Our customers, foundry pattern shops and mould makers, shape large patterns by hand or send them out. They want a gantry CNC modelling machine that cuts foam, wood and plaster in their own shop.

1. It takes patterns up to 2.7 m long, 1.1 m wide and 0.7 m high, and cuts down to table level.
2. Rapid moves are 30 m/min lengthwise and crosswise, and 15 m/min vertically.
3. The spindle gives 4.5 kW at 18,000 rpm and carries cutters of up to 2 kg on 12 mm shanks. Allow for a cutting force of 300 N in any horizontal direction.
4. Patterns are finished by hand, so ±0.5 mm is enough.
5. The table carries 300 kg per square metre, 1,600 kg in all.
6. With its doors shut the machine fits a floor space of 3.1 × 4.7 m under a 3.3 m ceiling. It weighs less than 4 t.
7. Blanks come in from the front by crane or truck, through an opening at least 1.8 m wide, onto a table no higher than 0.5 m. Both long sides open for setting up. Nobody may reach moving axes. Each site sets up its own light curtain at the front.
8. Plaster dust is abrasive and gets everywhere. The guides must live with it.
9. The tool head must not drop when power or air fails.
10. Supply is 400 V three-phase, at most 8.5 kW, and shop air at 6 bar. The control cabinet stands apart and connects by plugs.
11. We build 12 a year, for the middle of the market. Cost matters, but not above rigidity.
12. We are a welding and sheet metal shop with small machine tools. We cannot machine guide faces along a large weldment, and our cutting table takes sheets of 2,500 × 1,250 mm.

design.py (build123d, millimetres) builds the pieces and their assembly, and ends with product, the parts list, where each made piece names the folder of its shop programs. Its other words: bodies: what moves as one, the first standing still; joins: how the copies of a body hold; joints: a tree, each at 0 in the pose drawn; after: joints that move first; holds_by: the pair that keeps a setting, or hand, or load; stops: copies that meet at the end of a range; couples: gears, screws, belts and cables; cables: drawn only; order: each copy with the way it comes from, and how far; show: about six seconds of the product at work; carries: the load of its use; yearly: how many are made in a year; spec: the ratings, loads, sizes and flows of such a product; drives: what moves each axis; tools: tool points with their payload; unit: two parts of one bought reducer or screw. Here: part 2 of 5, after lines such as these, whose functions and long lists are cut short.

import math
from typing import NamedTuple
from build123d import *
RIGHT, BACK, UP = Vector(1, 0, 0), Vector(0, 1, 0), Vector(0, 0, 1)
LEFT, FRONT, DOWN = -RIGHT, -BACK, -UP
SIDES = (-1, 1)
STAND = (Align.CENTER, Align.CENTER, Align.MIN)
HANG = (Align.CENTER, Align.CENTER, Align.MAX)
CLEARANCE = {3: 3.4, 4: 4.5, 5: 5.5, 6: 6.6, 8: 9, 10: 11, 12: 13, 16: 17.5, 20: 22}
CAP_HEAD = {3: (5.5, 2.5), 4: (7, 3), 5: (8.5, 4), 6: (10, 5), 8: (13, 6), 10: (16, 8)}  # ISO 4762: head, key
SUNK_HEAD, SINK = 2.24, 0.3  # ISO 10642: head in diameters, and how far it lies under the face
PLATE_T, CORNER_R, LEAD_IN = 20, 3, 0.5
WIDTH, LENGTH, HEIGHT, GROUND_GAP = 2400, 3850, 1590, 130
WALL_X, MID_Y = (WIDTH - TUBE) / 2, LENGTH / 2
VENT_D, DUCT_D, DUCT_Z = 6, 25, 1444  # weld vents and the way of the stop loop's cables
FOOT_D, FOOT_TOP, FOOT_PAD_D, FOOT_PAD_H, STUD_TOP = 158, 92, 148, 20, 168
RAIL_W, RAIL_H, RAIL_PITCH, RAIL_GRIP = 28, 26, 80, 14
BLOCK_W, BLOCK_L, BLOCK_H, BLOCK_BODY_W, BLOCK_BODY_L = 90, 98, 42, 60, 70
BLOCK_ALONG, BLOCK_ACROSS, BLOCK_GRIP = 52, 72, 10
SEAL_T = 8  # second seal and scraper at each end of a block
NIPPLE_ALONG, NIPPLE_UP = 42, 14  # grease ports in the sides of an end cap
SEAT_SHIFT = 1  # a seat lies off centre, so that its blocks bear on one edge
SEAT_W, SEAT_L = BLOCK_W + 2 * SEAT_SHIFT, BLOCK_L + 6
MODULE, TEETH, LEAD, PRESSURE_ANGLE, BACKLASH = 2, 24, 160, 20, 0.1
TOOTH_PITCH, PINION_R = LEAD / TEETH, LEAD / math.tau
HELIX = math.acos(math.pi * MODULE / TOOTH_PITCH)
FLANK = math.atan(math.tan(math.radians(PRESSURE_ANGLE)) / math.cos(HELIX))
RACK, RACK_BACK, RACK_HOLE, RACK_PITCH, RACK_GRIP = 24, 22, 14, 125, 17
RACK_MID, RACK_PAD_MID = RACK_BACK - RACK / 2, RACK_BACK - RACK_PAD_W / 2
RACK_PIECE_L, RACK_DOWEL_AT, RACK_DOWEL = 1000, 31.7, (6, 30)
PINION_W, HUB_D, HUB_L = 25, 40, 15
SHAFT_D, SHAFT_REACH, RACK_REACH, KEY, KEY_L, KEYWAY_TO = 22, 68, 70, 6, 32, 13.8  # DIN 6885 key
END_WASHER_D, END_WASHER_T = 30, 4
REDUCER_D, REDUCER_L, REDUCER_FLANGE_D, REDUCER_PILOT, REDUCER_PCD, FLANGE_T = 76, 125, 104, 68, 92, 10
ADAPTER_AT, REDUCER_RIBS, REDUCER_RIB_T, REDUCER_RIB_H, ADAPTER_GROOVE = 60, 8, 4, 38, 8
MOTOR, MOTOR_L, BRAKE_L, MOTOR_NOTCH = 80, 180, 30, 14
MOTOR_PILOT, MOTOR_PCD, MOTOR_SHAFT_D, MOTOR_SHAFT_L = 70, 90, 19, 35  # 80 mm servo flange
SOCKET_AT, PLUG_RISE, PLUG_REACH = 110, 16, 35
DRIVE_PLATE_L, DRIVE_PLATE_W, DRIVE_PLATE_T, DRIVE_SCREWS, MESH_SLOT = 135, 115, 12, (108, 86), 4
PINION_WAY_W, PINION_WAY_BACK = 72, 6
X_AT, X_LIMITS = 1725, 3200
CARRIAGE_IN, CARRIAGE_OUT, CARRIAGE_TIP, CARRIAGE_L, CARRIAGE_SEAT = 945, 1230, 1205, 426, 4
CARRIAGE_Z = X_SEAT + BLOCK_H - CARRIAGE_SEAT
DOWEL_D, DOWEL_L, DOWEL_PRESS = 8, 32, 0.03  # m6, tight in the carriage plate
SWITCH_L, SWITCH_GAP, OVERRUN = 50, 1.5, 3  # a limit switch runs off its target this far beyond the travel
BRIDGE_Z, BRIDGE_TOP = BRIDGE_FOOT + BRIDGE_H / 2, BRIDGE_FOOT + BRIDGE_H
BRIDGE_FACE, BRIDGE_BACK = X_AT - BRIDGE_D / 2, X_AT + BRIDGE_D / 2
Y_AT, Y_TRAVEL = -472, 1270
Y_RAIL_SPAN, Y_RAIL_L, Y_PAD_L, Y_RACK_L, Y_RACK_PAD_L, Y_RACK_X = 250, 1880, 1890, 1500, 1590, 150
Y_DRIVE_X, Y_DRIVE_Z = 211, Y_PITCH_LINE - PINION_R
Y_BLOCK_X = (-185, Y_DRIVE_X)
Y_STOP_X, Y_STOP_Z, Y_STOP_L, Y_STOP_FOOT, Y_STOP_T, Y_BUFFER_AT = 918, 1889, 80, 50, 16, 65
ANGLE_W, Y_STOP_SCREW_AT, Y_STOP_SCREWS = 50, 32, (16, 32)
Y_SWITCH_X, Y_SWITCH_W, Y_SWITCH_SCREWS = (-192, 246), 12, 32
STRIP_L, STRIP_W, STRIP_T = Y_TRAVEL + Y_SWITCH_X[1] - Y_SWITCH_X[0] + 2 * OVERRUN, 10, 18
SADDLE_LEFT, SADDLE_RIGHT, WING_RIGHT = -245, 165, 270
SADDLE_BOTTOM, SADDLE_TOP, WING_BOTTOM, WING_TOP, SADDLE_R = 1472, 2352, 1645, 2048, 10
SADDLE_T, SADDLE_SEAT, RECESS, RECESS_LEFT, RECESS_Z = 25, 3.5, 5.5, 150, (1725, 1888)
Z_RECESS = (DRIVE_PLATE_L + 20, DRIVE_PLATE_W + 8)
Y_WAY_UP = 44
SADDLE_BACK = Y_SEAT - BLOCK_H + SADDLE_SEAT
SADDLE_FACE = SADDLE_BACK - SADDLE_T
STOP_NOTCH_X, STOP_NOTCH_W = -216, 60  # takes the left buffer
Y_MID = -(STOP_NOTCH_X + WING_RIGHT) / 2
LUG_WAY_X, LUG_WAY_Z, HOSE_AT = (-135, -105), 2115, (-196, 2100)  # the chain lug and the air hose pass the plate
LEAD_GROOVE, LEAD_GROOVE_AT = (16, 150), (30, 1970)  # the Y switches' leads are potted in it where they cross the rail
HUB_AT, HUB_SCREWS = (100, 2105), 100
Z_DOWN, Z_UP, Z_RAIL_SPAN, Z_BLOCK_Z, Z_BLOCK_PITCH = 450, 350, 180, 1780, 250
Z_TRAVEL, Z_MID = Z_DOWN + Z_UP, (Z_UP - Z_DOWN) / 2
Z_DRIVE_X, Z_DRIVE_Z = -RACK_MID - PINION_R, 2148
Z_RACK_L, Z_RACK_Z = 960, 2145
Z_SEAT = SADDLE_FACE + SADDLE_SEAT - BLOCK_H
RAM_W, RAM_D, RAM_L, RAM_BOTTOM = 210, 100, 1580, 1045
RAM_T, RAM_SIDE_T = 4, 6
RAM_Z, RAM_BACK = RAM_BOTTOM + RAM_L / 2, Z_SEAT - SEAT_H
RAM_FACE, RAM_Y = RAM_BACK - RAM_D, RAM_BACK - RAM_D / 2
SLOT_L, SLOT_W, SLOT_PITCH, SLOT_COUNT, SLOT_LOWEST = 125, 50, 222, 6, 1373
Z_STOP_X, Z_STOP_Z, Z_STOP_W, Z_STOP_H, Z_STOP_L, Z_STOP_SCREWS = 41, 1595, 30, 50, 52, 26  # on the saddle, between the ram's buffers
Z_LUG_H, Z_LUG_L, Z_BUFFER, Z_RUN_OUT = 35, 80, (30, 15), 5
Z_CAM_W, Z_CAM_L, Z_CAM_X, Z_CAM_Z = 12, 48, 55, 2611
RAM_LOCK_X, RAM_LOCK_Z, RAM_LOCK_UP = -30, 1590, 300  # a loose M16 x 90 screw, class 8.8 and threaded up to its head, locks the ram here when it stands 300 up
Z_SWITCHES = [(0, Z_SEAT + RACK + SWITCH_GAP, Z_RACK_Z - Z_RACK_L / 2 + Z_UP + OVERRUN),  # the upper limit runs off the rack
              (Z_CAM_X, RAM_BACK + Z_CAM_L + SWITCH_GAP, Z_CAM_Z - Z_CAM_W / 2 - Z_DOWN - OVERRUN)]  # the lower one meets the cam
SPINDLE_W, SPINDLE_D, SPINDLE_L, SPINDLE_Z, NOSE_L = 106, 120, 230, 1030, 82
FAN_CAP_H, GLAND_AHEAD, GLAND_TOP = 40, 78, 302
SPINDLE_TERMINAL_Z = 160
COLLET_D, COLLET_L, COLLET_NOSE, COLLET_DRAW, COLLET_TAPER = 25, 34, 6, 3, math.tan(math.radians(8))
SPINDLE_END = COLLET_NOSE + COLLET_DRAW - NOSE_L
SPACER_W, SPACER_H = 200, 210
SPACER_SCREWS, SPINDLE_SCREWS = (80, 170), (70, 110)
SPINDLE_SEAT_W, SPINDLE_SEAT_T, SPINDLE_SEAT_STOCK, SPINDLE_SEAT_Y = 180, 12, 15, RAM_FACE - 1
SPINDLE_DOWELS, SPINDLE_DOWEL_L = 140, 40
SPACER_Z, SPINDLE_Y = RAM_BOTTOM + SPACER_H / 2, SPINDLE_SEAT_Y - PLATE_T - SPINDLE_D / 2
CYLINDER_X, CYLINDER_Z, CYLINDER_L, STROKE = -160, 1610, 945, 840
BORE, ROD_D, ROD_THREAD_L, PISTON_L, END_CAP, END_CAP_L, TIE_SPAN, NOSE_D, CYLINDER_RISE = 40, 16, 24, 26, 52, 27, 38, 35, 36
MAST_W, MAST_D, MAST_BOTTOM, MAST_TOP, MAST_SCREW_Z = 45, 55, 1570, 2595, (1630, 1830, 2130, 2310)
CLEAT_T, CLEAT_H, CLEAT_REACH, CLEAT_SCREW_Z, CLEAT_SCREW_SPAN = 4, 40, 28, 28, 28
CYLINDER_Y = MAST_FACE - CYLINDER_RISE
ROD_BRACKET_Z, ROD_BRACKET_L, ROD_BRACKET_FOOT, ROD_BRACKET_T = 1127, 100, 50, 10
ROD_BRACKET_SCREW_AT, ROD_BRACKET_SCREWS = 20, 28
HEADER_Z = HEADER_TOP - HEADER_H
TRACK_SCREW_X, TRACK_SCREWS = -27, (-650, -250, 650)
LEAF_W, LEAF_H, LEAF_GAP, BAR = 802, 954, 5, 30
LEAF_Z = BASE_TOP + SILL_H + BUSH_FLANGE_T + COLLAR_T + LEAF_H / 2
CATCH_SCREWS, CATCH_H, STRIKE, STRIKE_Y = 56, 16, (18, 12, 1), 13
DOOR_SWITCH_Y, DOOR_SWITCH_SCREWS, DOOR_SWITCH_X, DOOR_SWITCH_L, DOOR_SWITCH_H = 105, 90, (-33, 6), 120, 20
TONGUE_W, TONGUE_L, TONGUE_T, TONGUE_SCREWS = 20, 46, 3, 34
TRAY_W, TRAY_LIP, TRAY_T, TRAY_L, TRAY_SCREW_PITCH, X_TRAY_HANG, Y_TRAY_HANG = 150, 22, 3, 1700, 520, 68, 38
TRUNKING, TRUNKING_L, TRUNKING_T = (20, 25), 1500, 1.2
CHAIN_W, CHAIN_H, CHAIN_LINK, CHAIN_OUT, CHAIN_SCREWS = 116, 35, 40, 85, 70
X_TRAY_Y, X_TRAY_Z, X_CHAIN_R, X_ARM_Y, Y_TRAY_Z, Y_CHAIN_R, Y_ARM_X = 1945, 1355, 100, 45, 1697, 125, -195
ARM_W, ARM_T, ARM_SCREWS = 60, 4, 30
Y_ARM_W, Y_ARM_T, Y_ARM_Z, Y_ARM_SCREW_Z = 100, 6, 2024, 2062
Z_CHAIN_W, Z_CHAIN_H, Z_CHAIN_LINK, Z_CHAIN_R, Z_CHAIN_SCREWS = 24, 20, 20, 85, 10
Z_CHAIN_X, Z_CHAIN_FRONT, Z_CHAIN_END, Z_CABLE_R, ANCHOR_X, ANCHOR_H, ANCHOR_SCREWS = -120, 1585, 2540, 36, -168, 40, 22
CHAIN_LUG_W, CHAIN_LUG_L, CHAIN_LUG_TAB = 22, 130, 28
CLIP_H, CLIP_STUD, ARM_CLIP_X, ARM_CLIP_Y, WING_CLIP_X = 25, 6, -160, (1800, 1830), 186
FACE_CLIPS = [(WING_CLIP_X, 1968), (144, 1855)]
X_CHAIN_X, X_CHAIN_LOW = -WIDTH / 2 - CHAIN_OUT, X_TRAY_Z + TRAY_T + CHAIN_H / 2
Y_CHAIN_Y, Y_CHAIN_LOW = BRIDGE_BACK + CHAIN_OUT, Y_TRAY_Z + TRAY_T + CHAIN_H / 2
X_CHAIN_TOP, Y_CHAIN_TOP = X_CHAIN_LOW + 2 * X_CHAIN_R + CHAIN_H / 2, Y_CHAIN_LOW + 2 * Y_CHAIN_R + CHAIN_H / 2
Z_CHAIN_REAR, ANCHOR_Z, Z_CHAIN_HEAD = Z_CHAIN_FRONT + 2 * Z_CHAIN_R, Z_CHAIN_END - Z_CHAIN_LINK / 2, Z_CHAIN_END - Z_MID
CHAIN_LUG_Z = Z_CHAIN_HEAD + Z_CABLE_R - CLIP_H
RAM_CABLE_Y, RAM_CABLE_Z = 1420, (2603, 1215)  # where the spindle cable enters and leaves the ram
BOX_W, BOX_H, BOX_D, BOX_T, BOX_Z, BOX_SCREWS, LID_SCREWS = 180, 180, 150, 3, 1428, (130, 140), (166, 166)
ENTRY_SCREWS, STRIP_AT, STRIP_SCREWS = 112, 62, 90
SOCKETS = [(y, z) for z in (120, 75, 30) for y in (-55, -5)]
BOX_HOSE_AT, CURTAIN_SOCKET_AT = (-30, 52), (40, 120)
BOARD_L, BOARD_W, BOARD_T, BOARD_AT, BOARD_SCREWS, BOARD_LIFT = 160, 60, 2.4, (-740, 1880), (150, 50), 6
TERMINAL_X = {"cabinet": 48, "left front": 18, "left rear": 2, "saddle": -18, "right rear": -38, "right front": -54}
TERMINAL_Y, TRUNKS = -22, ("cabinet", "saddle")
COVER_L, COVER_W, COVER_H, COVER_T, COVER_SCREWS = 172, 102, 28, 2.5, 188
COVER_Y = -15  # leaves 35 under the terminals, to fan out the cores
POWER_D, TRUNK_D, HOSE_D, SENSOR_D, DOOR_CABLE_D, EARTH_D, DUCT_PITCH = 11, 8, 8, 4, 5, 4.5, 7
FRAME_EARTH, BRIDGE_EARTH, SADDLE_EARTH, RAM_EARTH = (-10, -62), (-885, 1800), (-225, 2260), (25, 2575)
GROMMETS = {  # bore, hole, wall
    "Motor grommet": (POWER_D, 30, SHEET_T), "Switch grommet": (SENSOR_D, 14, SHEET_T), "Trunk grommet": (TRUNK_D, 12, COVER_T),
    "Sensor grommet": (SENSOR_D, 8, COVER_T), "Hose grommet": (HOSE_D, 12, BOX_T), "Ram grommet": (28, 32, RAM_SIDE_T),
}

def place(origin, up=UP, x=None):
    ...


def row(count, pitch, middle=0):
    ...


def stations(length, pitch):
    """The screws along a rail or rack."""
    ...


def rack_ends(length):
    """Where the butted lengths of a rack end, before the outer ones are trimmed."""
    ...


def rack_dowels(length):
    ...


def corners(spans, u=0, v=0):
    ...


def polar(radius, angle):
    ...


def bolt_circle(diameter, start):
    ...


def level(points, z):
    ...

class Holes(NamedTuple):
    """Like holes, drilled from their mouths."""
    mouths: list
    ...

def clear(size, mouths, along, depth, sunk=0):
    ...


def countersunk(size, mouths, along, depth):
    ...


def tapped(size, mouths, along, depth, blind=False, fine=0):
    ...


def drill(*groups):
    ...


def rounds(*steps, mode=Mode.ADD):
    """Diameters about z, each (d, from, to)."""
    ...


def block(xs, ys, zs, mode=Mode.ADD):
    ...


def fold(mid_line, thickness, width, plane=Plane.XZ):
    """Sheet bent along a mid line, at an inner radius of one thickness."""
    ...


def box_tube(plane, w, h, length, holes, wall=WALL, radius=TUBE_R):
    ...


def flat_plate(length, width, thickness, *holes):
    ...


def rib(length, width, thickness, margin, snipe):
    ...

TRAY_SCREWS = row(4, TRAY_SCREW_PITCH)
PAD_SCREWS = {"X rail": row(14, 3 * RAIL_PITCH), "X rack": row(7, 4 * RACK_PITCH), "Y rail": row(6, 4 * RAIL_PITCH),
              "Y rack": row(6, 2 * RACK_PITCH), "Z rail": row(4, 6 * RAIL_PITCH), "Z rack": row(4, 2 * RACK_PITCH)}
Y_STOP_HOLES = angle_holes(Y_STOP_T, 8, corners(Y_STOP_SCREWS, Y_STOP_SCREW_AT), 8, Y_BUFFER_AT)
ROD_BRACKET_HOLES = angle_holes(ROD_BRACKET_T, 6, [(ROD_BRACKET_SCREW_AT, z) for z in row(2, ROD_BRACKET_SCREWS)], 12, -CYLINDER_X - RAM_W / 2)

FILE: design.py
def round_nosed_angle(length, foot, thickness, holes):
    with BuildPart() as angle:
        with BuildSketch(Plane.XZ):
            Rectangle(length - ANGLE_W / 2, ANGLE_W, align=(Align.MIN, Align.CENTER))
            with Locations((length - ANGLE_W / 2, 0)):
                Circle(ANGLE_W / 2)
        extrude(amount=-thickness)
        Box(thickness, foot, ANGLE_W, align=(Align.MIN, Align.MIN, Align.CENTER))
        drill(*holes)
    return angle.part


def make_y_stop():
    return round_nosed_angle(Y_STOP_L, Y_STOP_FOOT, Y_STOP_T, Y_STOP_HOLES)


# ---------------------------------------------------------------- saddle and drives

def on_saddle(points, depth):
    """Places on the saddle plate, whose back is z = 0 and whose origin lies between the Y rails."""
    return [(x, z - BRIDGE_Z, depth) for x, z in points]


Y_BLOCKS = [(x, z) for x in Y_BLOCK_X for z in row(2, Y_RAIL_SPAN, BRIDGE_Z)]
Z_BLOCKS = [(x, z) for x in row(2, Z_RAIL_SPAN) for z in row(3, Z_BLOCK_PITCH, Z_BLOCK_Z)]
Y_BLOCK_TAPS = tapped(8, on_saddle([p for at in Y_BLOCKS for p in corners((BLOCK_ALONG, BLOCK_ACROSS), *at)], SADDLE_SEAT), UP, 12, blind=True)
Z_BLOCK_TAPS = tapped(8, on_saddle([p for at in Z_BLOCKS for p in corners((BLOCK_ACROSS, BLOCK_ALONG), *at)], SADDLE_T - SADDLE_SEAT), DOWN, SADDLE_T - SADDLE_SEAT)
Y_DRIVE_TAPS = tapped(8, on_saddle(corners(DRIVE_SCREWS[::-1], Y_DRIVE_X, Y_DRIVE_Z), SADDLE_T - RECESS), DOWN, SADDLE_T - RECESS)
Z_DRIVE_TAPS = tapped(8, on_saddle(corners(DRIVE_SCREWS, Z_DRIVE_X, Z_DRIVE_Z), RECESS), UP, SADDLE_T - RECESS)
Y_SWITCH_TAPS = tapped(4, on_saddle([(x, Y_STOP_Z) for at in Y_SWITCH_X for x in row(2, Y_SWITCH_SCREWS, at)], 0), UP, 8, blind=True)
HUB_TAPS = tapped(4, on_saddle([(x, HUB_AT[1]) for x in row(2, HUB_SCREWS, HUB_AT[0])], 0), UP, 8, blind=True)
Y_ARM_TAPS = tapped(6, on_saddle([(x, Y_ARM_SCREW_Z) for x in row(2, ARM_SCREWS, Y_ARM_X)], 0), UP, 12, blind=True)
SADDLE_EARTH_TAP = tapped(6, on_saddle([SADDLE_EARTH], 0), UP, 12, blind=True)
MAST_HOLES = clear(8, on_saddle([(CYLINDER_X, z) for z in MAST_SCREW_Z], 0), UP, SADDLE_T)
Z_STOP_HOLES = clear(10, on_saddle([(Z_STOP_X, z) for z in row(2, Z_STOP_SCREWS, Z_STOP_Z)], 0), UP, SADDLE_T)
Z_STOP_TAPS = tapped(10, [(0, y, 0) for y in row(2, Z_STOP_SCREWS)], UP, 22, blind=True)
FACE_CLIP_TAPS = tapped(5, on_saddle(FACE_CLIPS, SADDLE_T), DOWN, 8, blind=True)
WING_CLIP_TAP = tapped(5, on_saddle([(WING_CLIP_X, WING_TOP)], SADDLE_T / 2), FRONT, 8, blind=True)
SADDLE_FRONT_HOLES = [Z_BLOCK_TAPS, Y_DRIVE_TAPS, FACE_CLIP_TAPS, WING_CLIP_TAP]
SADDLE_BACK_HOLES = [Y_BLOCK_TAPS, Z_DRIVE_TAPS, Y_SWITCH_TAPS, HUB_TAPS, Y_ARM_TAPS, SADDLE_EARTH_TAP, MAST_HOLES, Z_STOP_HOLES,
                     tapped(12, on_saddle([(x, z) for x, _, z in Z_SWITCHES], 0), UP, SADDLE_T, fine=1), Holes(on_saddle([HOSE_AT], 0), UP, 11, SADDLE_T),
                     tapped(16, on_saddle([(RAM_LOCK_X, RAM_LOCK_Z)], 0), UP, SADDLE_T)]
REDUCER_TAPS = tapped(6, level(bolt_circle(REDUCER_PCD, 0), 0), DOWN, DRIVE_PLATE_T)
MAST_TAPS = tapped(8, [(0, 0, z - MAST_BOTTOM) for z in MAST_SCREW_Z], FRONT, 18, blind=True)
CLEAT_TAPS = tapped(6, [(x, -MAST_D, z - MAST_BOTTOM) for x, z in corners((CLEAT_SCREW_SPAN, CYLINDER_L + 2 * CLEAT_SCREW_Z), 0, CYLINDER_Z + CYLINDER_L / 2)], BACK, 15, blind=True)
CLEAT_TIE_HOLES = clear(6, [(x, TIE_SPAN / 2, 0) for x in row(2, TIE_SPAN)], UP, CLEAT_T)
ANCHOR_TAPS = tapped(6, [(ANCHOR_X - CYLINDER_X, 0, z - MAST_BOTTOM) for z in row(2, ANCHOR_SCREWS, ANCHOR_Z)], FRONT, 15, blind=True)
GREASE_WAYS = Holes([(-MAST_W / 2, Z_SEAT + NIPPLE_UP - SADDLE_FACE, z - NIPPLE_ALONG - MAST_BOTTOM) for x, z in Z_BLOCKS if x < 0 and z > MAST_BOTTOM],
                    RIGHT, 20, MAST_W)  # pass a grease gun's coupler
SADDLE_BACK_POCKETS = [  # name, middle, size, corner radius, depth
    *[("seat of a Y block", (x, z - SEAT_SHIFT), (SEAT_L, SEAT_W), SADDLE_R, SADDLE_SEAT) for x, z in Y_BLOCKS],
    ("recess of the Z drive", (Z_DRIVE_X, Z_DRIVE_Z), Z_RECESS, SADDLE_R, RECESS),
    ("groove of the leads", LEAD_GROOVE_AT, LEAD_GROOVE, 7, RECESS),
]
SADDLE_FRONT_POCKETS = [
    ("recess of the Y drive", ((RECESS_LEFT + WING_RIGHT) / 2 + SADDLE_R, sum(RECESS_Z) / 2),
     (WING_RIGHT - RECESS_LEFT + 2 * SADDLE_R, RECESS_Z[1] - RECESS_Z[0]), SADDLE_R, RECESS),
    ("seat of the Z stop", (Z_STOP_X, Z_STOP_Z), (Z_STOP_W + 16, Z_STOP_H + 0.2), 7, SADDLE_SEAT),
]


def saddle_blank():
    (left, right), (lower, upper) = LUG_WAY_X, row(2, STOP_NOTCH_W, Y_STOP_Z)
    outline = [(SADDLE_LEFT, SADDLE_BOTTOM), (SADDLE_RIGHT, SADDLE_BOTTOM), (SADDLE_RIGHT, WING_BOTTOM), (WING_RIGHT, WING_BOTTOM),
               (WING_RIGHT, WING_TOP), (SADDLE_RIGHT, WING_TOP), (SADDLE_RIGHT, SADDLE_TOP),
               (right, SADDLE_TOP), (right, LUG_WAY_Z), (left, LUG_WAY_Z), (left, SADDLE_TOP), (SADDLE_LEFT, SADDLE_TOP),
               (SADDLE_LEFT, upper), (STOP_NOTCH_X, upper), (STOP_NOTCH_X, lower), (SADDLE_LEFT, lower)]
    with BuildSketch() as blank:
        Polygon(*[p[:2] for p in on_saddle(outline, 0)], align=None)
        fillet(blank.vertices(), SADDLE_R)
        with Locations((Y_DRIVE_X, Y_DRIVE_Z + (Y_WAY_UP - PINION_WAY_BACK) / 2 - BRIDGE_Z)):
            SlotCenterToCenter(Y_WAY_UP + PINION_WAY_BACK, PINION_WAY_W, rotation=90, mode=Mode.SUBTRACT)
        with Locations((Z_DRIVE_X - PINION_WAY_BACK / 2, Z_DRIVE_Z - BRIDGE_Z)):
            SlotCenterToCenter(PINION_WAY_BACK, PINION_WAY_W, mode=Mode.SUBTRACT)
    return blank.sketch


def make_saddle_plate():
    with BuildPart() as saddle:
        extrude(saddle_blank(), amount=SADDLE_T)
        for x in row(2, Z_RAIL_SPAN, -SEAT_SHIFT):  # seats of the Z blocks
            block(row(2, SEAT_W, x), (SADDLE_BOTTOM - BRIDGE_Z, SADDLE_TOP - BRIDGE_Z), (SADDLE_T - SADDLE_SEAT, SADDLE_T), Mode.SUBTRACT)
        for face, pockets in ((0, SADDLE_BACK_POCKETS), (SADDLE_T, SADDLE_FRONT_POCKETS)):
            for _, middle, size, radius, depth in pockets:
                with BuildSketch(Plane.XY.offset(face)):
                    with Locations(*on_saddle([middle], 0)):
                        RectangleRounded(*size, radius)
                extrude(amount=depth, both=True, mode=Mode.SUBTRACT)
        drill(*SADDLE_FRONT_HOLES, *SADDLE_BACK_HOLES)
    return saddle.part


def make_z_stop():
    return flat_plate(Z_STOP_W, Z_STOP_H, Z_STOP_L, Z_STOP_TAPS)


def make_drive_plate():
    with BuildPart() as plate:
        with BuildSketch():
            RectangleRounded(DRIVE_PLATE_L, DRIVE_PLATE_W, CORNER_R)
            with GridLocations(*DRIVE_SCREWS, 2, 2):
                SlotCenterToCenter(MESH_SLOT, CLEARANCE[8], mode=Mode.SUBTRACT)
        extrude(amount=-DRIVE_PLATE_T)
        CounterSinkHole(REDUCER_PILOT / 2, REDUCER_PILOT / 2 + LEAD_IN, counter_sink_angle=90)
        drill(REDUCER_TAPS)
    return plate.part


def make_end_washer():
    with BuildPart() as washer:
        Cylinder(END_WASHER_D / 2, END_WASHER_T, align=STAND)
        chamfer(washer.edges().sort_by(Axis.Z)[-1], LEAD_IN)
        Hole(CLEARANCE[8] / 2)
    return washer.part


def make_cylinder_mast():
    with BuildPart() as mast:
        Box(MAST_W, MAST_D, MAST_TOP - MAST_BOTTOM, align=(Align.CENTER, Align.MAX, Align.MIN))
        drill(MAST_TAPS, CLEAT_TAPS, ANCHOR_TAPS, GREASE_WAYS)
    return mast.part


def make_cylinder_cleat():
    upright = CYLINDER_RISE - CLEAT_T / 2
    with BuildPart() as cleat:
        fold([(CYLINDER_RISE - CLEAT_REACH, CLEAT_T / 2), (upright, CLEAT_T / 2), (upright, CLEAT_H)], CLEAT_T, END_CAP, Plane.YZ)
        Hole(NOSE_D / 2 + 0.5)
        drill(CLEAT_TIE_HOLES, clear(6, [(x, CYLINDER_RISE, CLEAT_SCREW_Z) for x in row(2, CLEAT_SCREW_SPAN)], FRONT, CLEAT_T))
    return cleat.part


# ---------------------------------------------------------------- ram

SLOT_Z = [SLOT_LOWEST + k * SLOT_PITCH for k in range(SLOT_COUNT)]
RAM_RIB_Z = [z - SLOT_PITCH / 2 for z in SLOT_Z[::2]]
DRIVER_WAYS = Holes(level(corners(SPACER_SCREWS, 0, SPACER_Z - RAM_Z), 0), UP, 24, RAM_T)  # to the spindle plate's screws
RAM_LOCK_HOLE = clear(16, [(RAM_LOCK_X, RAM_LOCK_Z - RAM_LOCK_UP - RAM_Z, 0)], UP, RAM_T)
Z_PAD_TAPS = tapped(6, [(x, y, 0) for x in row(2, Z_RAIL_SPAN) for y in PAD_SCREWS["Z rail"]]
                    + [(RACK_PAD_MID - RACK_MID, Z_RACK_Z - RAM_Z + y, 0) for y in PAD_SCREWS["Z rack"]], UP, RAM_T)
ROD_BRACKET_TAPS = tapped(6, [(y, ROD_BRACKET_Z + ROD_BRACKET_SCREW_AT - RAM_Z, 0) for y in row(2, ROD_BRACKET_SCREWS, CYLINDER_Y - RAM_Y)], UP, RAM_SIDE_T)
RAM_EARTH_TAP = tapped(6, [(RAM_EARTH[0], RAM_EARTH[1] - RAM_Z, RAM_SIDE_T)], DOWN, RAM_SIDE_T)
RAM_CLIP_TAPS = tapped(5, [(RAM_CABLE_Y - RAM_Y, z + 30 - RAM_Z, RAM_SIDE_T) for z in RAM_RIB_Z], DOWN, RAM_SIDE_T)
RAM_SIDE_TAPS = [ROD_BRACKET_TAPS, RAM_EARTH_TAP, RAM_CLIP_TAPS]
Z_LUG_TAP = tapped(8, [(0, Z_LUG_L / 2, Z_LUG_H - Z_BUFFER[0] / 2)], FRONT, 15, blind=True)
SPACER_TAPS = tapped(8, level(corners(SPACER_SCREWS), 0), DOWN, PLATE_T)
SPINDLE_HOLES = clear(8, level(corners(SPINDLE_SCREWS), 0), DOWN, PLATE_T, sunk=9)
SPACER_DOWEL_HOLES = Holes([(0, y, 0) for y in row(2, SPINDLE_DOWELS)], DOWN, DOWEL_D - DOWEL_PRESS, PLATE_T, reamed=True)
SPINDLE_SEAT_HOLES = [clear(8, level(corners(SPACER_SCREWS), SPINDLE_SEAT_T), DOWN, SPINDLE_SEAT_T),
                      Holes([(0, y, SPINDLE_SEAT_T) for y in row(2, SPINDLE_DOWELS)], DOWN, DOWEL_D + 0.02, SPINDLE_SEAT_T, reamed=True)]


def make_ram_face():
    with BuildPart() as face:
        block(row(2, RAM_W), row(2, RAM_L), (0, RAM_T))
        block(row(2, SPINDLE_SEAT_W), (-RAM_L / 2, RAM_RIB_Z[0] - RAM_Z), (0, RAM_T), Mode.SUBTRACT)  # the spindle seat is let in
    return face.part


def make_spindle_seat():  # the thick foot of the ram's face, milled and reamed after welding
    with BuildPart() as seat:
        block(row(2, SPINDLE_SEAT_W), (RAM_BOTTOM - SPACER_Z, RAM_RIB_Z[0] - SPACER_Z), (0, SPINDLE_SEAT_T))
        drill(*SPINDLE_SEAT_HOLES)
    return seat.part


def make_ram_back():
    return flat_plate(RAM_W, RAM_L, RAM_T, DRIVER_WAYS, Z_PAD_TAPS, RAM_LOCK_HOLE)


def make_z_lug():
    return flat_plate(Z_STOP_W, Z_LUG_L, Z_LUG_H, Z_LUG_TAP)


def make_z_cam():
    return flat_plate(Z_CAM_W, Z_CAM_W, Z_CAM_L)


def make_ram_side(side):
    with BuildPart() as plate:
        with BuildSketch():
            Rectangle(RAM_D - 2 * RAM_T, RAM_L)
            with Locations(*[(0, z - RAM_Z) for z in SLOT_Z]):
                SlotOverall(SLOT_L, SLOT_W, rotation=90, mode=Mode.SUBTRACT)
        extrude(amount=RAM_SIDE_T)
        if side < 0:  # rod bracket, earth terminal and spindle cable
            drill(*RAM_SIDE_TAPS, Holes([(RAM_CABLE_Y - RAM_Y, z - RAM_Z, 0) for z in RAM_CABLE_Z], UP, GROMMETS["Ram grommet"][1], RAM_SIDE_T))
    return plate.part


def make_ram_rib():
    return rib(RAM_W - 2 * RAM_SIDE_T, RAM_D - 2 * RAM_T, RAM_T, 18, 6)


def make_spindle_plate():
    with BuildPart() as plate:
        with BuildSketch():
            RectangleRounded(SPACER_W, SPACER_H, CORNER_R)
        extrude(amount=-PLATE_T)
        drill(SPACER_TAPS, SPINDLE_HOLES, SPACER_DOWEL_HOLES)
    return plate.part


def make_rod_bracket():
    return round_nosed_angle(ROD_BRACKET_L, ROD_BRACKET_FOOT, ROD_BRACKET_T, ROD_BRACKET_HOLES)


# ---------------------------------------------------------------- cable ways and electrics

def make_chain_tray(hang, chain_end=None):
    """A channel along y that hangs by its wall at x = 0; the chain's fixed end is screwed down at y = chain_end."""
    near, far, mid = TRAY_T / 2, TRAY_W - TRAY_T / 2, TRAY_T / 2
    with BuildPart() as tray:
        fold([(near, hang + 17), (near, mid), (far, mid), (far, TRAY_LIP)], TRAY_T, TRAY_L)
        drill(clear(6, [(0, y, hang) for y in TRAY_SCREWS], RIGHT, TRAY_T))
        if chain_end is not None:
            drill(clear(6, [(x, chain_end, 0) for x in row(2, CHAIN_SCREWS, CHAIN_OUT)], UP, TRAY_T))
    return tray.part


X_TRAY_END = X_TRAY_Y + TRAY_L / 2 - MID_Y - X_ARM_Y
Y_TRAY_END = -(Y_MID + Y_ARM_X)
ARM_CLIP_TAPS = tapped(5, [(ARM_CLIP_X - Y_ARM_X, y - SADDLE_BACK, Y_ARM_Z + Y_ARM_T / 2 - Y_CHAIN_TOP) for y in ARM_CLIP_Y], DOWN, Y_ARM_T)
LUG_CLIP_TAP = tapped(5, [(0, 40, 0)], UP, ARM_T)
CHAIN_LUG_DROP = CHAIN_LUG_Z - Z_CHAIN_HEAD + Z_CHAIN_LINK / 2
CHAIN_LUG_HOLES = [LUG_CLIP_TAP, clear(4, [(x, 0, CHAIN_LUG_DROP) for x in row(2, Z_CHAIN_SCREWS)], BACK, ARM_T)]


def make_x_chain_arm():
    chain, rise = -X_CHAIN_X - CARRIAGE_OUT, CARRIAGE_Z + PLATE_T / 2 - X_CHAIN_TOP
    with BuildPart() as arm:
        fold([(-chain - 50, ARM_T / 2), (-ARM_T / 2, ARM_T / 2), (-ARM_T / 2, rise + 9)], ARM_T, ARM_W)
        drill(clear(6, [(x, 0, 0) for x in row(2, CHAIN_SCREWS, -chain)], UP, ARM_T),
              clear(6, [(0, y, rise) for y in row(2, ARM_SCREWS)], LEFT, ARM_T))
    return arm.part


def make_y_chain_arm(taps=(ARM_CLIP_TAPS,)):  # reaches from the saddle over the bridge
    chain, crank, over = Y_CHAIN_Y - SADDLE_BACK, BRIDGE_BACK + 15 - SADDLE_BACK, Y_ARM_Z - Y_CHAIN_TOP
    screws, mid = Y_ARM_SCREW_Z - Y_CHAIN_TOP, Y_ARM_T / 2
    with BuildPart() as arm:
        fold([(mid, screws + 24), (mid, over), (crank, over), (crank, mid), (chain + 50, mid)], Y_ARM_T, Y_ARM_W, Plane.YZ)
        drill(clear(6, [(0, y, 0) for y in row(2, CHAIN_SCREWS, chain)], UP, Y_ARM_T),
              clear(6, [(x, 0, screws) for x in row(2, ARM_SCREWS)], BACK, Y_ARM_T), *taps)
    return arm.part


def make_chain_lug(holes=CHAIN_LUG_HOLES):  # reaches from the ram's side to behind the saddle
    mid = ARM_T / 2
    with BuildPart() as lug:
        fold([(mid, CHAIN_LUG_DROP + 8), (mid, mid), (CHAIN_LUG_L, mid)], ARM_T, CHAIN_LUG_W, Plane.YZ)
        block((0, -RAM_W / 2 - Z_CHAIN_X), (CHAIN_LUG_L - CHAIN_LUG_TAB, CHAIN_LUG_L), (0, ARM_T))
        drill(*holes)
    return lug.part


def make_chain_anchor():
    chain, mid = Z_CHAIN_X - ANCHOR_X, ARM_T / 2
    reach = Z_CHAIN_REAR + Z_CHAIN_H / 2 - SADDLE_FACE
    with BuildPart() as anchor:
        fold([(-14, mid), (chain / 2, mid), (chain / 2, reach + mid), (chain + 15, reach + mid)], ARM_T, ANCHOR_H)
        drill(clear(4, [(x, 0, reach) for x in row(2, Z_CHAIN_SCREWS, chain)], UP, ARM_T),
              clear(6, [(0, y, 0) for y in row(2, ANCHOR_SCREWS)], UP, ARM_T))
    return anchor.part


def make_sensor_board():
    return flat_plate(BOARD_L, BOARD_W, BOARD_T, Holes(level(corners(BOARD_SCREWS), 0), UP, 3.2, BOARD_T))


WIRE_LEVEL = BOARD_LIFT + BOARD_T + 4


def make_board_cover():
    with BuildPart() as cover:
        with BuildSketch(Pos(0, COVER_Y)):
            RectangleRounded(COVER_L, COVER_W, 5)
        extrude(amount=COVER_H)
        fillet(cover.edges().group_by(Axis.Z)[-1], 2)
        with BuildSketch():
            SlotCenterToCenter(COVER_SCREWS, 16)
        extrude(amount=4)
        with BuildSketch(Pos(0, COVER_Y)):
            RectangleRounded(COVER_L - 2 * COVER_T, COVER_W - 2 * COVER_T, 2.5)
        extrude(amount=COVER_H - COVER_T, mode=Mode.SUBTRACT)
        with BuildSketch(Plane.XZ.offset(COVER_W / 2 - COVER_Y)):
            for name, x in TERMINAL_X.items():
                with Locations((x, 0)):
                    SlotCenterToCenter(2 * WIRE_LEVEL, GROMMETS["Trunk grommet" if name in TRUNKS else "Sensor grommet"][1], rotation=90)
        extrude(amount=-COVER_T, mode=Mode.SUBTRACT)
        drill(clear(4, [(x, 0, 0) for x in row(2, COVER_SCREWS)], UP, 4))
    return cover.part


# ---------------------------------------------------------------- bought: fasteners and fittings

def make_screw(size, length):
    head, key = CAP_HEAD[size]
    with BuildPart() as screw:
        rounds((size, -length, 0), (head, 0, size))
        chamfer(screw.edges().sort_by(Axis.Z)[-1], size / 10)
        with BuildSketch(Plane.XY.offset(size)):
            RegularPolygon(key / 2, 6, major_radius=False)
        extrude(amount=-0.55 * size, mode=Mode.SUBTRACT)
    return screw.part


def make_sunk_screw(size, length):
    head = SUNK_HEAD * size
    with BuildPart() as screw:
        rounds((size, -length, 0))
        Cone(size / 2, head / 2, (head - size) / 2, align=HANG)
        with BuildSketch():
            RegularPolygon(CAP_HEAD[size - 1][1] / 2, 6, major_radius=False)
        extrude(amount=-0.4 * size, mode=Mode.SUBTRACT)
    return screw.part


def make_nut(size, flats, height):
    with BuildPart() as nut:
        with BuildSketch():
            RegularPolygon(flats / 2, 6, major_radius=False)
            Circle(size / 2, mode=Mode.SUBTRACT)
        extrude(amount=height)
    return nut.part


def make_ring(bore, outside, height):
    with BuildPart() as ring:
        Cylinder(outside / 2, height, align=STAND)
        Hole(bore / 2)
    return ring.part


def make_dowel(diameter, length):
    with BuildPart() as dowel:
        Cylinder(diameter / 2, length, align=STAND)
        chamfer(dowel.edges().filter_by(GeomType.CIRCLE), diameter / 10)
    return dowel.part


def make_levelling_foot():
    with BuildPart() as foot:
        rounds((FOOT_D, FOOT_PAD_H, FOOT_TOP))
        fillet(foot.edges().sort_by(Axis.Z)[-1], 28)
        rounds((FOOT_PAD_D, FOOT_PAD_H, 2 * FOOT_PAD_H), mode=Mode.SUBTRACT)
        rounds((44, FOOT_TOP, FOOT_TOP + 3), (20, FOOT_TOP, STUD_TOP))
        chamfer(foot.edges().sort_by(Axis.Z)[-1], 2)
    return foot.part


def make_foot_pad():
    with BuildPart() as pad:
        Cylinder(FOOT_PAD_D / 2, 2 * FOOT_PAD_H, align=STAND)
        fillet(pad.edges().sort_by(Axis.Z)[0], 3)
    return pad.part


def make_buffer(diameter, height, stud):
    with BuildPart() as buffer:
        with BuildSketch(Plane.XZ):
            with BuildLine():
                Polyline((4, height), (0, height), (0, -stud), (4, -stud), (4, 0), (diameter / 2, 0), (diameter / 2, 3))
                TangentArc((diameter / 2, 3), (4, height), tangent=(0, 1))
            make_face()
        revolve(axis=Axis.Z)
    return buffer.part

def make_bumper(diameter, height, stud=0):
    with BuildPart() as bumper:
        Cylinder(diameter / 2, height, align=STAND)
        fillet(bumper.edges().sort_by(Axis.Z)[-1], 2)
        if stud:
            rounds((8, -stud, 0))
    return bumper.part


DUCT_WAYS = [(0, 0), *(polar(DUCT_PITCH, k * math.tau / 6) for k in range(6))]


def make_grommet(bore, hole, wall, ways=((0, 0),)):
    with BuildPart() as grommet:
        rounds((hole + 2, -2, 0), (hole, 0, wall), (hole + 4, wall, wall + 2))
        for way in ways:
            with Locations(way):
                Hole(bore / 2)
    return grommet.part


def make_cable_clip():  # holds a cable that runs along x
    with BuildPart() as clip:
        rounds((5, -CLIP_STUD, 0), (10, 0, CLIP_H))
        with BuildSketch(Plane.YZ):
            with Locations((0, CLIP_H)):
                Circle(POWER_D / 2 + 2)
        extrude(amount=6, both=True)
        with Locations(place((0, 0, CLIP_H), RIGHT)):
            Hole(POWER_D / 2 + 0.2)
    return clip.part


def make_trunking():  # keeps the right-hand cables off the Y chain; its lid is drawn as one with it
    return box_tube(Plane.YZ, *TRUNKING, TRUNKING_L, [], TRUNKING_T, 2)


def make_door_catch():
    with BuildPart() as catch:
        block((-11, 11), (-22, 22), (-CATCH_H, 0))
        block((-7, 7), row(2, CATCH_SCREWS + 14), (-4, 0))
        drill(clear(4, [(0, y, 0) for y in row(2, CATCH_SCREWS)], DOWN, 4))
    return catch.part


def make_door_switch():  # its bolt, drawn withdrawn, locks the leaf's tongue in the slot
    tongue = LEAF_Z + (LEAF_H + TONGUE_T) / 2 - HEADER_Z
    with BuildPart() as switch:
        block(DOOR_SWITCH_X, row(2, DOOR_SWITCH_L), (-DOOR_SWITCH_H, 0))
        block((-TONGUE_L - 3 - TRACK_SCREW_X, DOOR_SWITCH_X[1]), row(2, TONGUE_W + 8), row(2, TONGUE_T + 3, tongue), Mode.SUBTRACT)
        drill(clear(4, [(0, y, 0) for y in row(2, DOOR_SWITCH_SCREWS)], DOWN, DOOR_SWITCH_H))
    return switch.part


def make_switch_target():  # the coded tongue on top of each leaf
    with BuildPart() as tongue:
        with BuildSketch():
            RectangleRounded(TONGUE_W, TONGUE_SCREWS + 16, CORNER_R)
            with Locations((-TONGUE_L / 2, 0)):
                SlotOverall(TONGUE_L, TONGUE_W)
            with Locations((TONGUE_W / 2 - TONGUE_L, 0)):
                Circle(5, mode=Mode.SUBTRACT)
        extrude(amount=TONGUE_T)
        drill(countersunk(4, [(0, y, TONGUE_T) for y in row(2, TONGUE_SCREWS)], DOWN, TONGUE_T))
    return tongue.part


# ---------------------------------------------------------------- bought: guides and drives

def rail_section(play=0.0):
    half, waist = RAIL_W / 2 + play, RAIL_W / 2 - 4 + play
    flank = [(half, 0), (half, 8), (waist, 12), (waist, 16), (half, 20), (half, RAIL_H - 2), (half - 2, RAIL_H + play)]
    return flank + [(-x, z) for x, z in flank[::-1]]


def make_rail(length):
    with BuildPart() as rail:
        with BuildSketch(Plane.XZ.offset(-length / 2)):
            Polygon(*rail_section(), align=None)
        extrude(amount=length)
        drill(clear(8, [(0, y, RAIL_H) for y in stations(length, RAIL_PITCH)], DOWN, RAIL_H, RAIL_H - RAIL_GRIP))
    return rail.part


GREASE_PORTS = [tapped(6, [(side * BLOCK_BODY_W / 2, -NIPPLE_ALONG, NIPPLE_UP)], LEFT * side, 7) for side in SIDES]  # closed until they are used
NIPPLE = [(7, 0, 4), (4, 4, 7), (6, 7, 10)]


def make_grease_nipple():
    with BuildPart() as nipple:
        rounds((6, -5, 0), *NIPPLE)
        with BuildSketch():
            RegularPolygon(4, 6, major_radius=False)
        extrude(amount=4)
    return nipple.part


def make_guide_block(side_ports=False):
    with BuildPart() as carriage:
        block(row(2, BLOCK_BODY_W), row(2, BLOCK_L), (6, BLOCK_H - 2))
        block(row(2, BLOCK_W), row(2, BLOCK_BODY_L), (BLOCK_H - 16, BLOCK_H))
        block(row(2, BLOCK_BODY_W - 4), row(2, BLOCK_L + 2 * SEAL_T), (7, BLOCK_H - 5))  # seals and scrapers
        if side_ports:
            drill(*GREASE_PORTS)
        else:
            with Locations(place((0, BLOCK_L / 2 + SEAL_T, BLOCK_H - 9), BACK)):
                rounds(*NIPPLE)
        with BuildSketch(Plane.XZ):
            Polygon(*rail_section(0.04), align=None)
        extrude(amount=BLOCK_L, both=True, mode=Mode.SUBTRACT)
        drill(clear(8, level(corners((BLOCK_ACROSS, BLOCK_ALONG)), 0), UP, BLOCK_H, BLOCK_H - BLOCK_GRIP))
    return carriage.part


def make_rack(length):
    """Along y, with its pitch line at x = 0, its teeth toward -x and a gap at its middle."""
    def half_gap(x):
        return TOOTH_PITCH / 4 + BACKLASH / 2 - x * math.tan(FLANK)
    tip, root, slant = -MODULE, 1.25 * MODULE, RACK * math.tan(HELIX)
    reach = math.ceil(length / 2 / TOOTH_PITCH) + 2
    gap = [(tip, half_gap(tip)), (root, half_gap(root)), (root, -half_gap(root)), (tip, -half_gap(tip))]
    toothed = [(x, y + k * TOOTH_PITCH - slant / 2) for k in range(reach, -reach - 1, -1) for x, y in gap]
    with BuildPart() as rack:
        with BuildSketch():
            Polygon(*toothed, (RACK_BACK, toothed[-1][1]), (RACK_BACK, toothed[0][1]), align=None)
        extrude(amount=RACK / math.cos(HELIX), dir=(0, math.sin(HELIX), math.cos(HELIX)))
        Box(4 * RACK, length, 4 * RACK, mode=Mode.INTERSECT)
        drill(clear(6, [(RACK_HOLE, y, RACK) for y in stations(length, RACK_PITCH)], DOWN, RACK, RACK - RACK_GRIP),
              Holes([(RACK_HOLE, y, RACK) for y in rack_dowels(length)], DOWN, RACK_DOWEL[0], RACK))
        for y in rack_ends(length)[1:-1]:  # seams
            block((tip, RACK_BACK), row(2, 0.6, y), (RACK - 0.5, RACK), Mode.SUBTRACT)
    return rack.part


def make_pinion():
    base = PINION_R * math.cos(FLANK)

    def half_tooth(radius):
        roll = math.acos(min(base / radius, 1))
        return math.pi / 2 / TEETH + math.tan(FLANK) - FLANK - math.tan(roll) + roll
    radii = (PINION_R - 1.25 * MODULE, PINION_R, PINION_R + MODULE)
    with BuildPart() as pinion:
        with BuildSketch(Plane.XY.offset(-SHAFT_REACH), mode=Mode.PRIVATE) as wheel:
            with BuildLine():
                for k in range(TEETH):
                    rising, falling = ([polar(r, k * math.tau / TEETH + way * half_tooth(r)) for r in radii] for way in SIDES)
                    ThreePointArc(*rising)
                    Line(rising[-1], falling[-1])
                    ThreePointArc(*falling[::-1])
                    Line(falling[0], polar(radii[0], (k + 1) * math.tau / TEETH - half_tooth(radii[0])))
            make_face()
        twist = math.degrees(PINION_W * math.tan(HELIX) / PINION_R)
        add(Solid.extrude_linear_with_rotation(wheel.sketch.face(), (0, 0, -SHAFT_REACH), (0, 0, PINION_W), twist))
        rounds((HUB_D, PINION_W - SHAFT_REACH, SHOULDER))
        Hole(SHAFT_D / 2)
        block((0, KEYWAY_TO), row(2, KEY), (-SHAFT_REACH, SHOULDER), Mode.SUBTRACT)
    return pinion.part


SHOULDER, SHAFT_END = PINION_W + HUB_L - SHAFT_REACH, 1 - SHAFT_REACH
KEY_PLANE = Plane((SHAFT_D / 2 - 3.5, 0, (SHOULDER + SHAFT_END) / 2), x_dir=UP, z_dir=RIGHT)
SHAFT_TAP = tapped(8, [(0, 0, SHAFT_END)], UP, 19)
CLAMP_X, CLAMP_Z, CLAMP_GRIP = 13.5, REDUCER_L - 16, 6
CLAMP_TAP = tapped(5, [(CLAMP_X, -1, CLAMP_Z)], FRONT, 15)
MOTOR_TAPS = tapped(5, level(bolt_circle(MOTOR_PCD, 45), REDUCER_L), DOWN, 14)


def make_key():
    with BuildPart() as key:
        with BuildSketch(KEY_PLANE):
            SlotOverall(KEY_L, KEY)
        extrude(amount=KEY)
    return key.part


def make_reducer_case():
    root = REDUCER_D / 2 - 1
    with BuildPart() as case:
        rounds((REDUCER_PILOT - 0.04, -22, 0), (REDUCER_FLANGE_D, 0, FLANGE_T), (REDUCER_D, FLANGE_T, ADAPTER_AT))
        chamfer(case.edges().sort_by(Axis.Z)[0], 1)
        with BuildSketch(*(Plane.XZ.rotated((0, 0, (k + 0.5) * 360 / REDUCER_RIBS)) for k in range(REDUCER_RIBS))):
            Polygon((root, FLANGE_T), (REDUCER_FLANGE_D / 2 - 2, FLANGE_T), (root, FLANGE_T + REDUCER_RIB_H), align=None)
        extrude(amount=REDUCER_RIB_T / 2, both=True)
        with BuildSketch(Plane.XY.offset(ADAPTER_AT)) as adapter:
            Rectangle(MOTOR, MOTOR)
            chamfer(adapter.vertices(), 5)
            with PolarLocations(MOTOR / 2 + 1, 4):  # in line with the flange screws
                Circle(ADAPTER_GROOVE / 2, mode=Mode.SUBTRACT)
        extrude(amount=REDUCER_L - ADAPTER_AT)
        rounds((40, -22, 20), (62, 20, 56), (44, 56, REDUCER_L), (MOTOR_PILOT, REDUCER_L - 4, REDUCER_L), mode=Mode.SUBTRACT)
        drill(MOTOR_TAPS, clear(6, REDUCER_TAPS.mouths, UP, FLANGE_T), Holes([(CLAMP_X, MOTOR / 2, CLAMP_Z)], FRONT, 10, MOTOR / 2))
    return case.part


def make_reducer_output():  # planet carrier and shaft
    with BuildPart() as shaft:
        rounds((SHAFT_D - 0.02, SHAFT_END, SHOULDER), (30, SHOULDER, -22), (39.94, -22, 20.05), (61, 20.05, 55.95))
        chamfer(shaft.edges().sort_by(Axis.Z)[0], 1)
        add(make_key(), mode=Mode.SUBTRACT)
        drill(SHAFT_TAP)
    return shaft.part


def make_reducer_input():  # sun shaft with its slit clamping hub
    top = REDUCER_L - 6
    with BuildPart() as hub:
        rounds((43.94, 56.5, 85), (38, 85, top))
        rounds((MOTOR_SHAFT_D, REDUCER_L - MOTOR_SHAFT_L - 2, top), mode=Mode.SUBTRACT)
        block((0, 20), (-1, 1), (top - 22, top), Mode.SUBTRACT)
        drill(CLAMP_TAP, clear(5, [(CLAMP_X, 20, CLAMP_Z)], FRONT, 20, sunk=21 - CLAMP_GRIP))
    return hub.part


def make_servo(length):
    """Flange, stator with fluted corners, encoder cap, and a round socket toward +x."""
    with BuildPart() as servo:
        with BuildSketch():
            RectangleRounded(MOTOR, MOTOR, 6)
        extrude(amount=length)
        with BuildSketch(Plane.XY.offset(FLANGE_T)):
            with GridLocations(MOTOR, MOTOR, 2, 2):
                RectangleRounded(2 * MOTOR_NOTCH, 2 * MOTOR_NOTCH, 5)
        extrude(amount=length, mode=Mode.SUBTRACT)
        chamfer(servo.edges().group_by(Axis.Z)[-1], 2)
        with BuildSketch(Plane.XY.offset(28), Plane.XY.offset(128)):  # seams of the end shields
            Rectangle(MOTOR, MOTOR)
            Rectangle(MOTOR - 2, MOTOR - 2, mode=Mode.SUBTRACT)
        extrude(amount=2, mode=Mode.SUBTRACT)
        block((-MOTOR / 2, 1 - MOTOR / 2), (-16, 16), (50, 110), Mode.SUBTRACT)
        rounds((MOTOR_PILOT - 0.04, -3, 0))
        with Locations(place((MOTOR / 2, 0, SOCKET_AT), RIGHT)):
            rounds((20, 0, 8))
        rounds((20, -3, 160), (44, 20, 130), mode=Mode.SUBTRACT)
        drill(clear(5, level(bolt_circle(MOTOR_PCD, 45), 0), UP, FLANGE_T))
    return servo.part


def make_servo_rotor():
    with BuildPart() as rotor:
        rounds((MOTOR_SHAFT_D, -MOTOR_SHAFT_L, -3), (19.94, -3, 158), (43, 20.05, 129.95))
        chamfer(rotor.edges().sort_by(Axis.Z)[0], 1)
    return rotor.part


def make_motor_plug():
    with BuildPart() as plug:
        rounds((26, 0, 25))
        fillet(plug.edges().sort_by(Axis.Z)[-1], 1)
        with Locations(place((0, 0, PLUG_RISE), RIGHT)):
            rounds((15, 0, PLUG_REACH))
        rounds((20, 0, 9), mode=Mode.SUBTRACT)
    return plug.part


SPINDLE_TAPS = tapped(8, [(x, SPINDLE_D / 2, z) for x, z in corners(SPINDLE_SCREWS, 0, SPACER_Z - SPINDLE_Z)], FRONT, 17)


def spindle_section(inset=0):
    with BuildSketch() as section:
        Rectangle(SPINDLE_W - 2 * inset, SPINDLE_D - 2 * inset)
        chamfer(section.vertices(), 8 + 2 * inset)
    return section.sketch


def make_spindle_body():
    front = -SPINDLE_D / 2
    with BuildPart() as body:
        extrude(spindle_section(), amount=SPINDLE_L)
        extrude(spindle_section(4), amount=-10)
        rounds((90, -42, -10))
        chamfer(body.edges().sort_by(Axis.Z)[0], 5)
        with BuildSketch(Plane.XZ.offset(-front)):  # terminal box, its lid panel and lid screws
            with Locations((0, 165)):
                RectangleRounded(78, 104, 10)
        extrude(amount=36)
        fillet(body.edges().group_by(Axis.Y)[0], 4)
        with BuildSketch(Plane.XZ.offset(36 - front)):
            with Locations((0, 165)):
                RectangleRounded(42, 60, 3)
                with GridLocations(50, 80, 2, 2):
                    Circle(3.5)
        extrude(amount=-2, mode=Mode.SUBTRACT)
        with BuildSketch(Plane.XY.offset(224)):  # gland with a spiral tail
            with Locations((0, -GLAND_AHEAD)):
                RegularPolygon(14, 6)
        extrude(amount=18)
        with Locations((0, -GLAND_AHEAD)):
            rounds((22, 215, 224), (14, 242, GLAND_TOP), *[(17, z, z + 5) for z in range(245, GLAND_TOP, 10)])
            rounds((POWER_D + 0.2, SPINDLE_TERMINAL_Z, GLAND_TOP), mode=Mode.SUBTRACT)
        block((-33, 33), (front - 30, front - 2), (SPINDLE_TERMINAL_Z, 212), Mode.SUBTRACT)  # room over the terminals
        rounds((45, -42, 200), (60, 20, 180), mode=Mode.SUBTRACT)
        drill(SPINDLE_TAPS, Holes([(0, -front, z) for z in row(2, SPINDLE_DOWELS, SPACER_Z - SPINDLE_Z)], FRONT, DOWEL_D + 0.02, 12))
    return body.part


def make_fan_cap():
    with BuildPart() as cap:
        extrude(spindle_section(), amount=FAN_CAP_H - 8)
        with Locations((0, 0, FAN_CAP_H - 8)):
            Cone(50, 42, 8, align=STAND)
        rounds((90, 0, FAN_CAP_H - 10), mode=Mode.SUBTRACT)
        with BuildSketch(Plane.XY.offset(FAN_CAP_H)):  # air inlets
            with PolarLocations(25, 12):
                SlotOverall(24, 5)
        extrude(amount=-10, mode=Mode.SUBTRACT)
    return cap.part


def make_spindle_shaft():
    with BuildPart() as shaft:
        rounds((32, SPINDLE_END, -56), (40, -56, -42), (44.94, -42, 198), (59, 20.05, 179.95))
        with Locations((0, 0, SPINDLE_END)):
            Cone(COLLET_D / 2, COLLET_D / 2 - COLLET_L * COLLET_TAPER, COLLET_L, align=STAND, mode=Mode.SUBTRACT)
    return shaft.part


def make_collet():
    with BuildPart() as collet:
        mouth, length = COLLET_D / 2 + COLLET_DRAW * COLLET_TAPER, COLLET_L - COLLET_NOSE
        Cone(mouth, mouth - length * COLLET_TAPER, length, align=STAND)
        rounds((20, -COLLET_NOSE, 0))
        Hole(6)
    return collet.part


def make_collet_nut():
    with BuildPart() as nut:
        Cylinder(21, 22, align=STAND)
        chamfer(nut.edges().sort_by(Axis.Z)[0], 2)
        rounds((21, 0, COLLET_NOSE), (32, COLLET_NOSE, 22), mode=Mode.SUBTRACT)
        with PolarLocations(21, 6):
            Box(4, 5, 10, align=STAND, mode=Mode.SUBTRACT)
    return nut.part


TIE_TAPS = [tapped(6, level(corners((TIE_SPAN, TIE_SPAN)), z), along, 16) for z, along in ((0, UP), (CYLINDER_L, DOWN))]
ELBOW_AT = (HOSE_AT[0] - CYLINDER_X, 12, 36)
ROD_SHOULDER = ROD_BRACKET_Z + ROD_BRACKET_T - CYLINDER_Z


def make_cylinder_barrel():
    room = STROKE + PISTON_L
    with BuildPart() as barrel:
        with BuildSketch():
            RectangleRounded(46, 46, 9)
            with PolarLocations(23, 4):
                Rectangle(3, 6, mode=Mode.SUBTRACT)
        extrude(amount=CYLINDER_L)
        with BuildSketch(Plane.XY, Plane.XY.offset(CYLINDER_L - END_CAP_L)):
            RectangleRounded(END_CAP, END_CAP, 4)
        extrude(amount=END_CAP_L)
        rounds((NOSE_D, -15, 0))
        block((ELBOW_AT[0], -END_CAP / 2), row(2, 10, ELBOW_AT[1]), (8, 20))
        with Locations(ELBOW_AT[:2]):
            rounds((13, 7, ELBOW_AT[2]))
        rounds((ROD_D + 0.1, -15, 50), (BORE, *row(2, room, CYLINDER_L / 2)), mode=Mode.SUBTRACT)
        for z in (END_CAP_L / 2, CYLINDER_L - END_CAP_L / 2):  # the plugged lower port, the upper one with its breather, and the cushion screws
            drill(Holes([(-5, -END_CAP / 2, z)], BACK, 12, 8), Holes([(9, -END_CAP / 2, z)], BACK, 6, 4))
        drill(*TIE_TAPS)
    return barrel.part


def make_cylinder_rod():
    piston = CYLINDER_L / 2 - Z_MID
    with BuildPart() as rod:
        rounds((12, ROD_SHOULDER - ROD_THREAD_L, ROD_SHOULDER), (ROD_D, ROD_SHOULDER, piston), (BORE - 0.1, *row(2, PISTON_L, piston)))
    return rod.part


# ---------------------------------------------------------------- bought: chains, switches, box and air

class Chain(NamedTuple):
    """An energy chain that bends about its own z; both runs point along +x, the fixed one at -y."""
    at: Location
    width: float
    height: float
    link: float
    radius: float
    fixed_run: float
    moving_run: float
    screw: int
    screw_span: float

    def taps(self):
        outer = self.radius + self.height / 2
        return [tapped(self.screw, [(run - self.link / 2, side * outer, z) for z in row(2, self.screw_span)], FRONT * side, self.height / 5)
                for side, run in zip(SIDES, (self.fixed_run, self.moving_run))]


def lay_chain(fixed_end, runs, rise, travel, shift, width, height, link, radius, screw, screw_span):
    """The moving end stands shift beyond the fixed end; the bend has followed it half as far. One link is spare, for an overrun."""
    fixed_run = travel / 4 + 1.5 * link - shift / 2
    at = place(Vector(fixed_end) - runs * fixed_run + rise * radius, runs.cross(rise), runs)
    return Chain(at, width, height, link, radius, fixed_run, fixed_run + shift, screw, screw_span)


X_CHAIN = lay_chain((X_CHAIN_X, MID_Y + X_ARM_Y + CHAIN_LINK / 2, X_CHAIN_LOW), BACK, UP, X_LIMITS, X_AT - MID_Y, CHAIN_W, CHAIN_H, CHAIN_LINK, X_CHAIN_R, 6, CHAIN_SCREWS)
Y_CHAIN = lay_chain((Y_MID + Y_ARM_X - CHAIN_LINK / 2, Y_CHAIN_Y, Y_CHAIN_LOW), LEFT, UP, Y_TRAVEL, Y_MID - Y_AT, CHAIN_W, CHAIN_H, CHAIN_LINK, Y_CHAIN_R, 6, CHAIN_SCREWS)
Z_CHAIN = lay_chain((Y_AT + Z_CHAIN_X, Z_CHAIN_REAR, Z_CHAIN_END), UP, FRONT, Z_TRAVEL, -Z_MID, Z_CHAIN_W, Z_CHAIN_H, Z_CHAIN_LINK, Z_CHAIN_R, 4, Z_CHAIN_SCREWS)


def make_chain(chain):
    r, h, inside = chain.radius, chain.height, 0.88 * chain.width
    with BuildPart() as links:
        with BuildSketch():
            with BuildLine():
                Line((chain.fixed_run, -r), (0, -r))
                ThreePointArc((0, -r), (-r, 0), (0, r))
                Line((0, r), (chain.moving_run - chain.link, r))
            trace(line_width=h)
        extrude(amount=chain.width / 2, dir=UP, both=True)
        Box(4 * LENGTH, 4 * r, inside, mode=Mode.SUBTRACT)
        with BuildSketch():
            bent = round(math.pi * r / chain.link)
            for edge in (r - 0.42 * h, r + 0.42 * h):  # crossbars
                with PolarLocations(edge, bent, 90 + 90 / bent, 180):
                    Rectangle(h / 10, chain.link / 3)
                for side, run in zip(SIDES, (chain.fixed_run, chain.moving_run)):
                    with Locations(*[(run - (k + 0.5) * chain.link, side * edge) for k in range(1, int(run // chain.link))]):
                        Rectangle(chain.link / 3, h / 10)
            with Locations((chain.fixed_run - chain.link / 2, -r - 0.4 * h)):  # fixed end bracket
                Rectangle(chain.link, h / 5)
        extrude(amount=inside / 2, both=True)
        drill(chain.taps()[0])
    return links.part


def make_chain_head(chain):  # the moving end bracket
    along, r, h = (chain.moving_run - chain.link, chain.moving_run), chain.radius, chain.height
    with BuildPart() as head:
        block(along, row(2, h, r), row(2, chain.width))
        block(along, (r - 0.4 * h, r + 0.3 * h), row(2, 0.88 * chain.width), Mode.SUBTRACT)
        drill(chain.taps()[1])
    return head.part


def make_barrel_switch():
    with BuildPart() as switch:
        rounds((12, 0, SWITCH_L - 5), (9, SWITCH_L - 5, SWITCH_L))
    return switch.part


def make_block_switch():
    with BuildPart() as switch:
        Box(Y_SWITCH_W, Y_SWITCH_W, BRIDGE_FACE - STRIP_T - SWITCH_GAP - SADDLE_BACK, align=STAND)
        Box(Y_SWITCH_SCREWS + 12, Y_SWITCH_W, 4, align=STAND)
        drill(clear(4, [(x, 0, 0) for x in row(2, Y_SWITCH_SCREWS)], UP, 4))
    return switch.part


HUB_PORTS = row(4, 22)


def make_sensor_hub():
    with BuildPart() as hub:
        Box(HUB_SCREWS - 12, 30, 20, align=STAND)
        Box(HUB_SCREWS + 12, 16, 4, align=STAND)
        with Locations(*(place((x, -15, 8), FRONT) for x in HUB_PORTS)):
            rounds((10, 0, 12))
        drill(clear(4, [(x, 0, 0) for x in row(2, HUB_SCREWS)], UP, 4))
    return hub.part


ENTRY_Y = X_CHAIN_LOW - BOX_Z
LID_TAPS = tapped(4, level(corners(LID_SCREWS), BOX_D), DOWN, 12)
ENTRY_TAPS = tapped(4, [(BOX_W / 2, ENTRY_Y, z) for z in row(2, ENTRY_SCREWS, CHAIN_OUT)], LEFT, 2 * BOX_T)
STRIP_TAPS = tapped(4, [(x, STRIP_AT, BOX_T + 6) for x in row(2, STRIP_SCREWS)], DOWN, 8)
SOCKET_TAPS = tapped(20, [(-BOX_W / 2, y, z) for y, z in SOCKETS], RIGHT, BOX_T, fine=1)
CURTAIN_TAP = tapped(16, [(-BOX_W / 2, *CURTAIN_SOCKET_AT)], RIGHT, BOX_T, fine=1)


def make_terminal_box():
    with BuildPart() as box:
        Box(BOX_W, BOX_H, BOX_D, align=STAND)
        block(row(2, BOX_W - 2 * BOX_T), row(2, BOX_H - 2 * BOX_T), (BOX_T, BOX_D), Mode.SUBTRACT)
        with Locations(*LID_TAPS.mouths):
            Box(14, 14, 15, align=HANG)
        with Locations(*STRIP_TAPS.mouths):
            Cylinder(6, 6, align=HANG)
        with Locations(*(place(mouth, RIGHT) for mouth in ENTRY_TAPS.mouths)):
            Cylinder(5, ENTRY_TAPS.depth, align=HANG)
        block((BOX_W / 2 - BOX_T, BOX_W / 2), row(2, 18, ENTRY_Y), row(2, 100, CHAIN_OUT), Mode.SUBTRACT)
        drill(LID_TAPS, ENTRY_TAPS, STRIP_TAPS, SOCKET_TAPS, CURTAIN_TAP, clear(6, level([*corners(BOX_SCREWS), FRAME_EARTH], 0), UP, BOX_T),
              Holes([(0, DUCT_Z - BOX_Z, 0)], UP, DUCT_D, BOX_T), Holes([(-BOX_W / 2, *BOX_HOSE_AT)], RIGHT, GROMMETS["Hose grommet"][1], BOX_T))
    return box.part
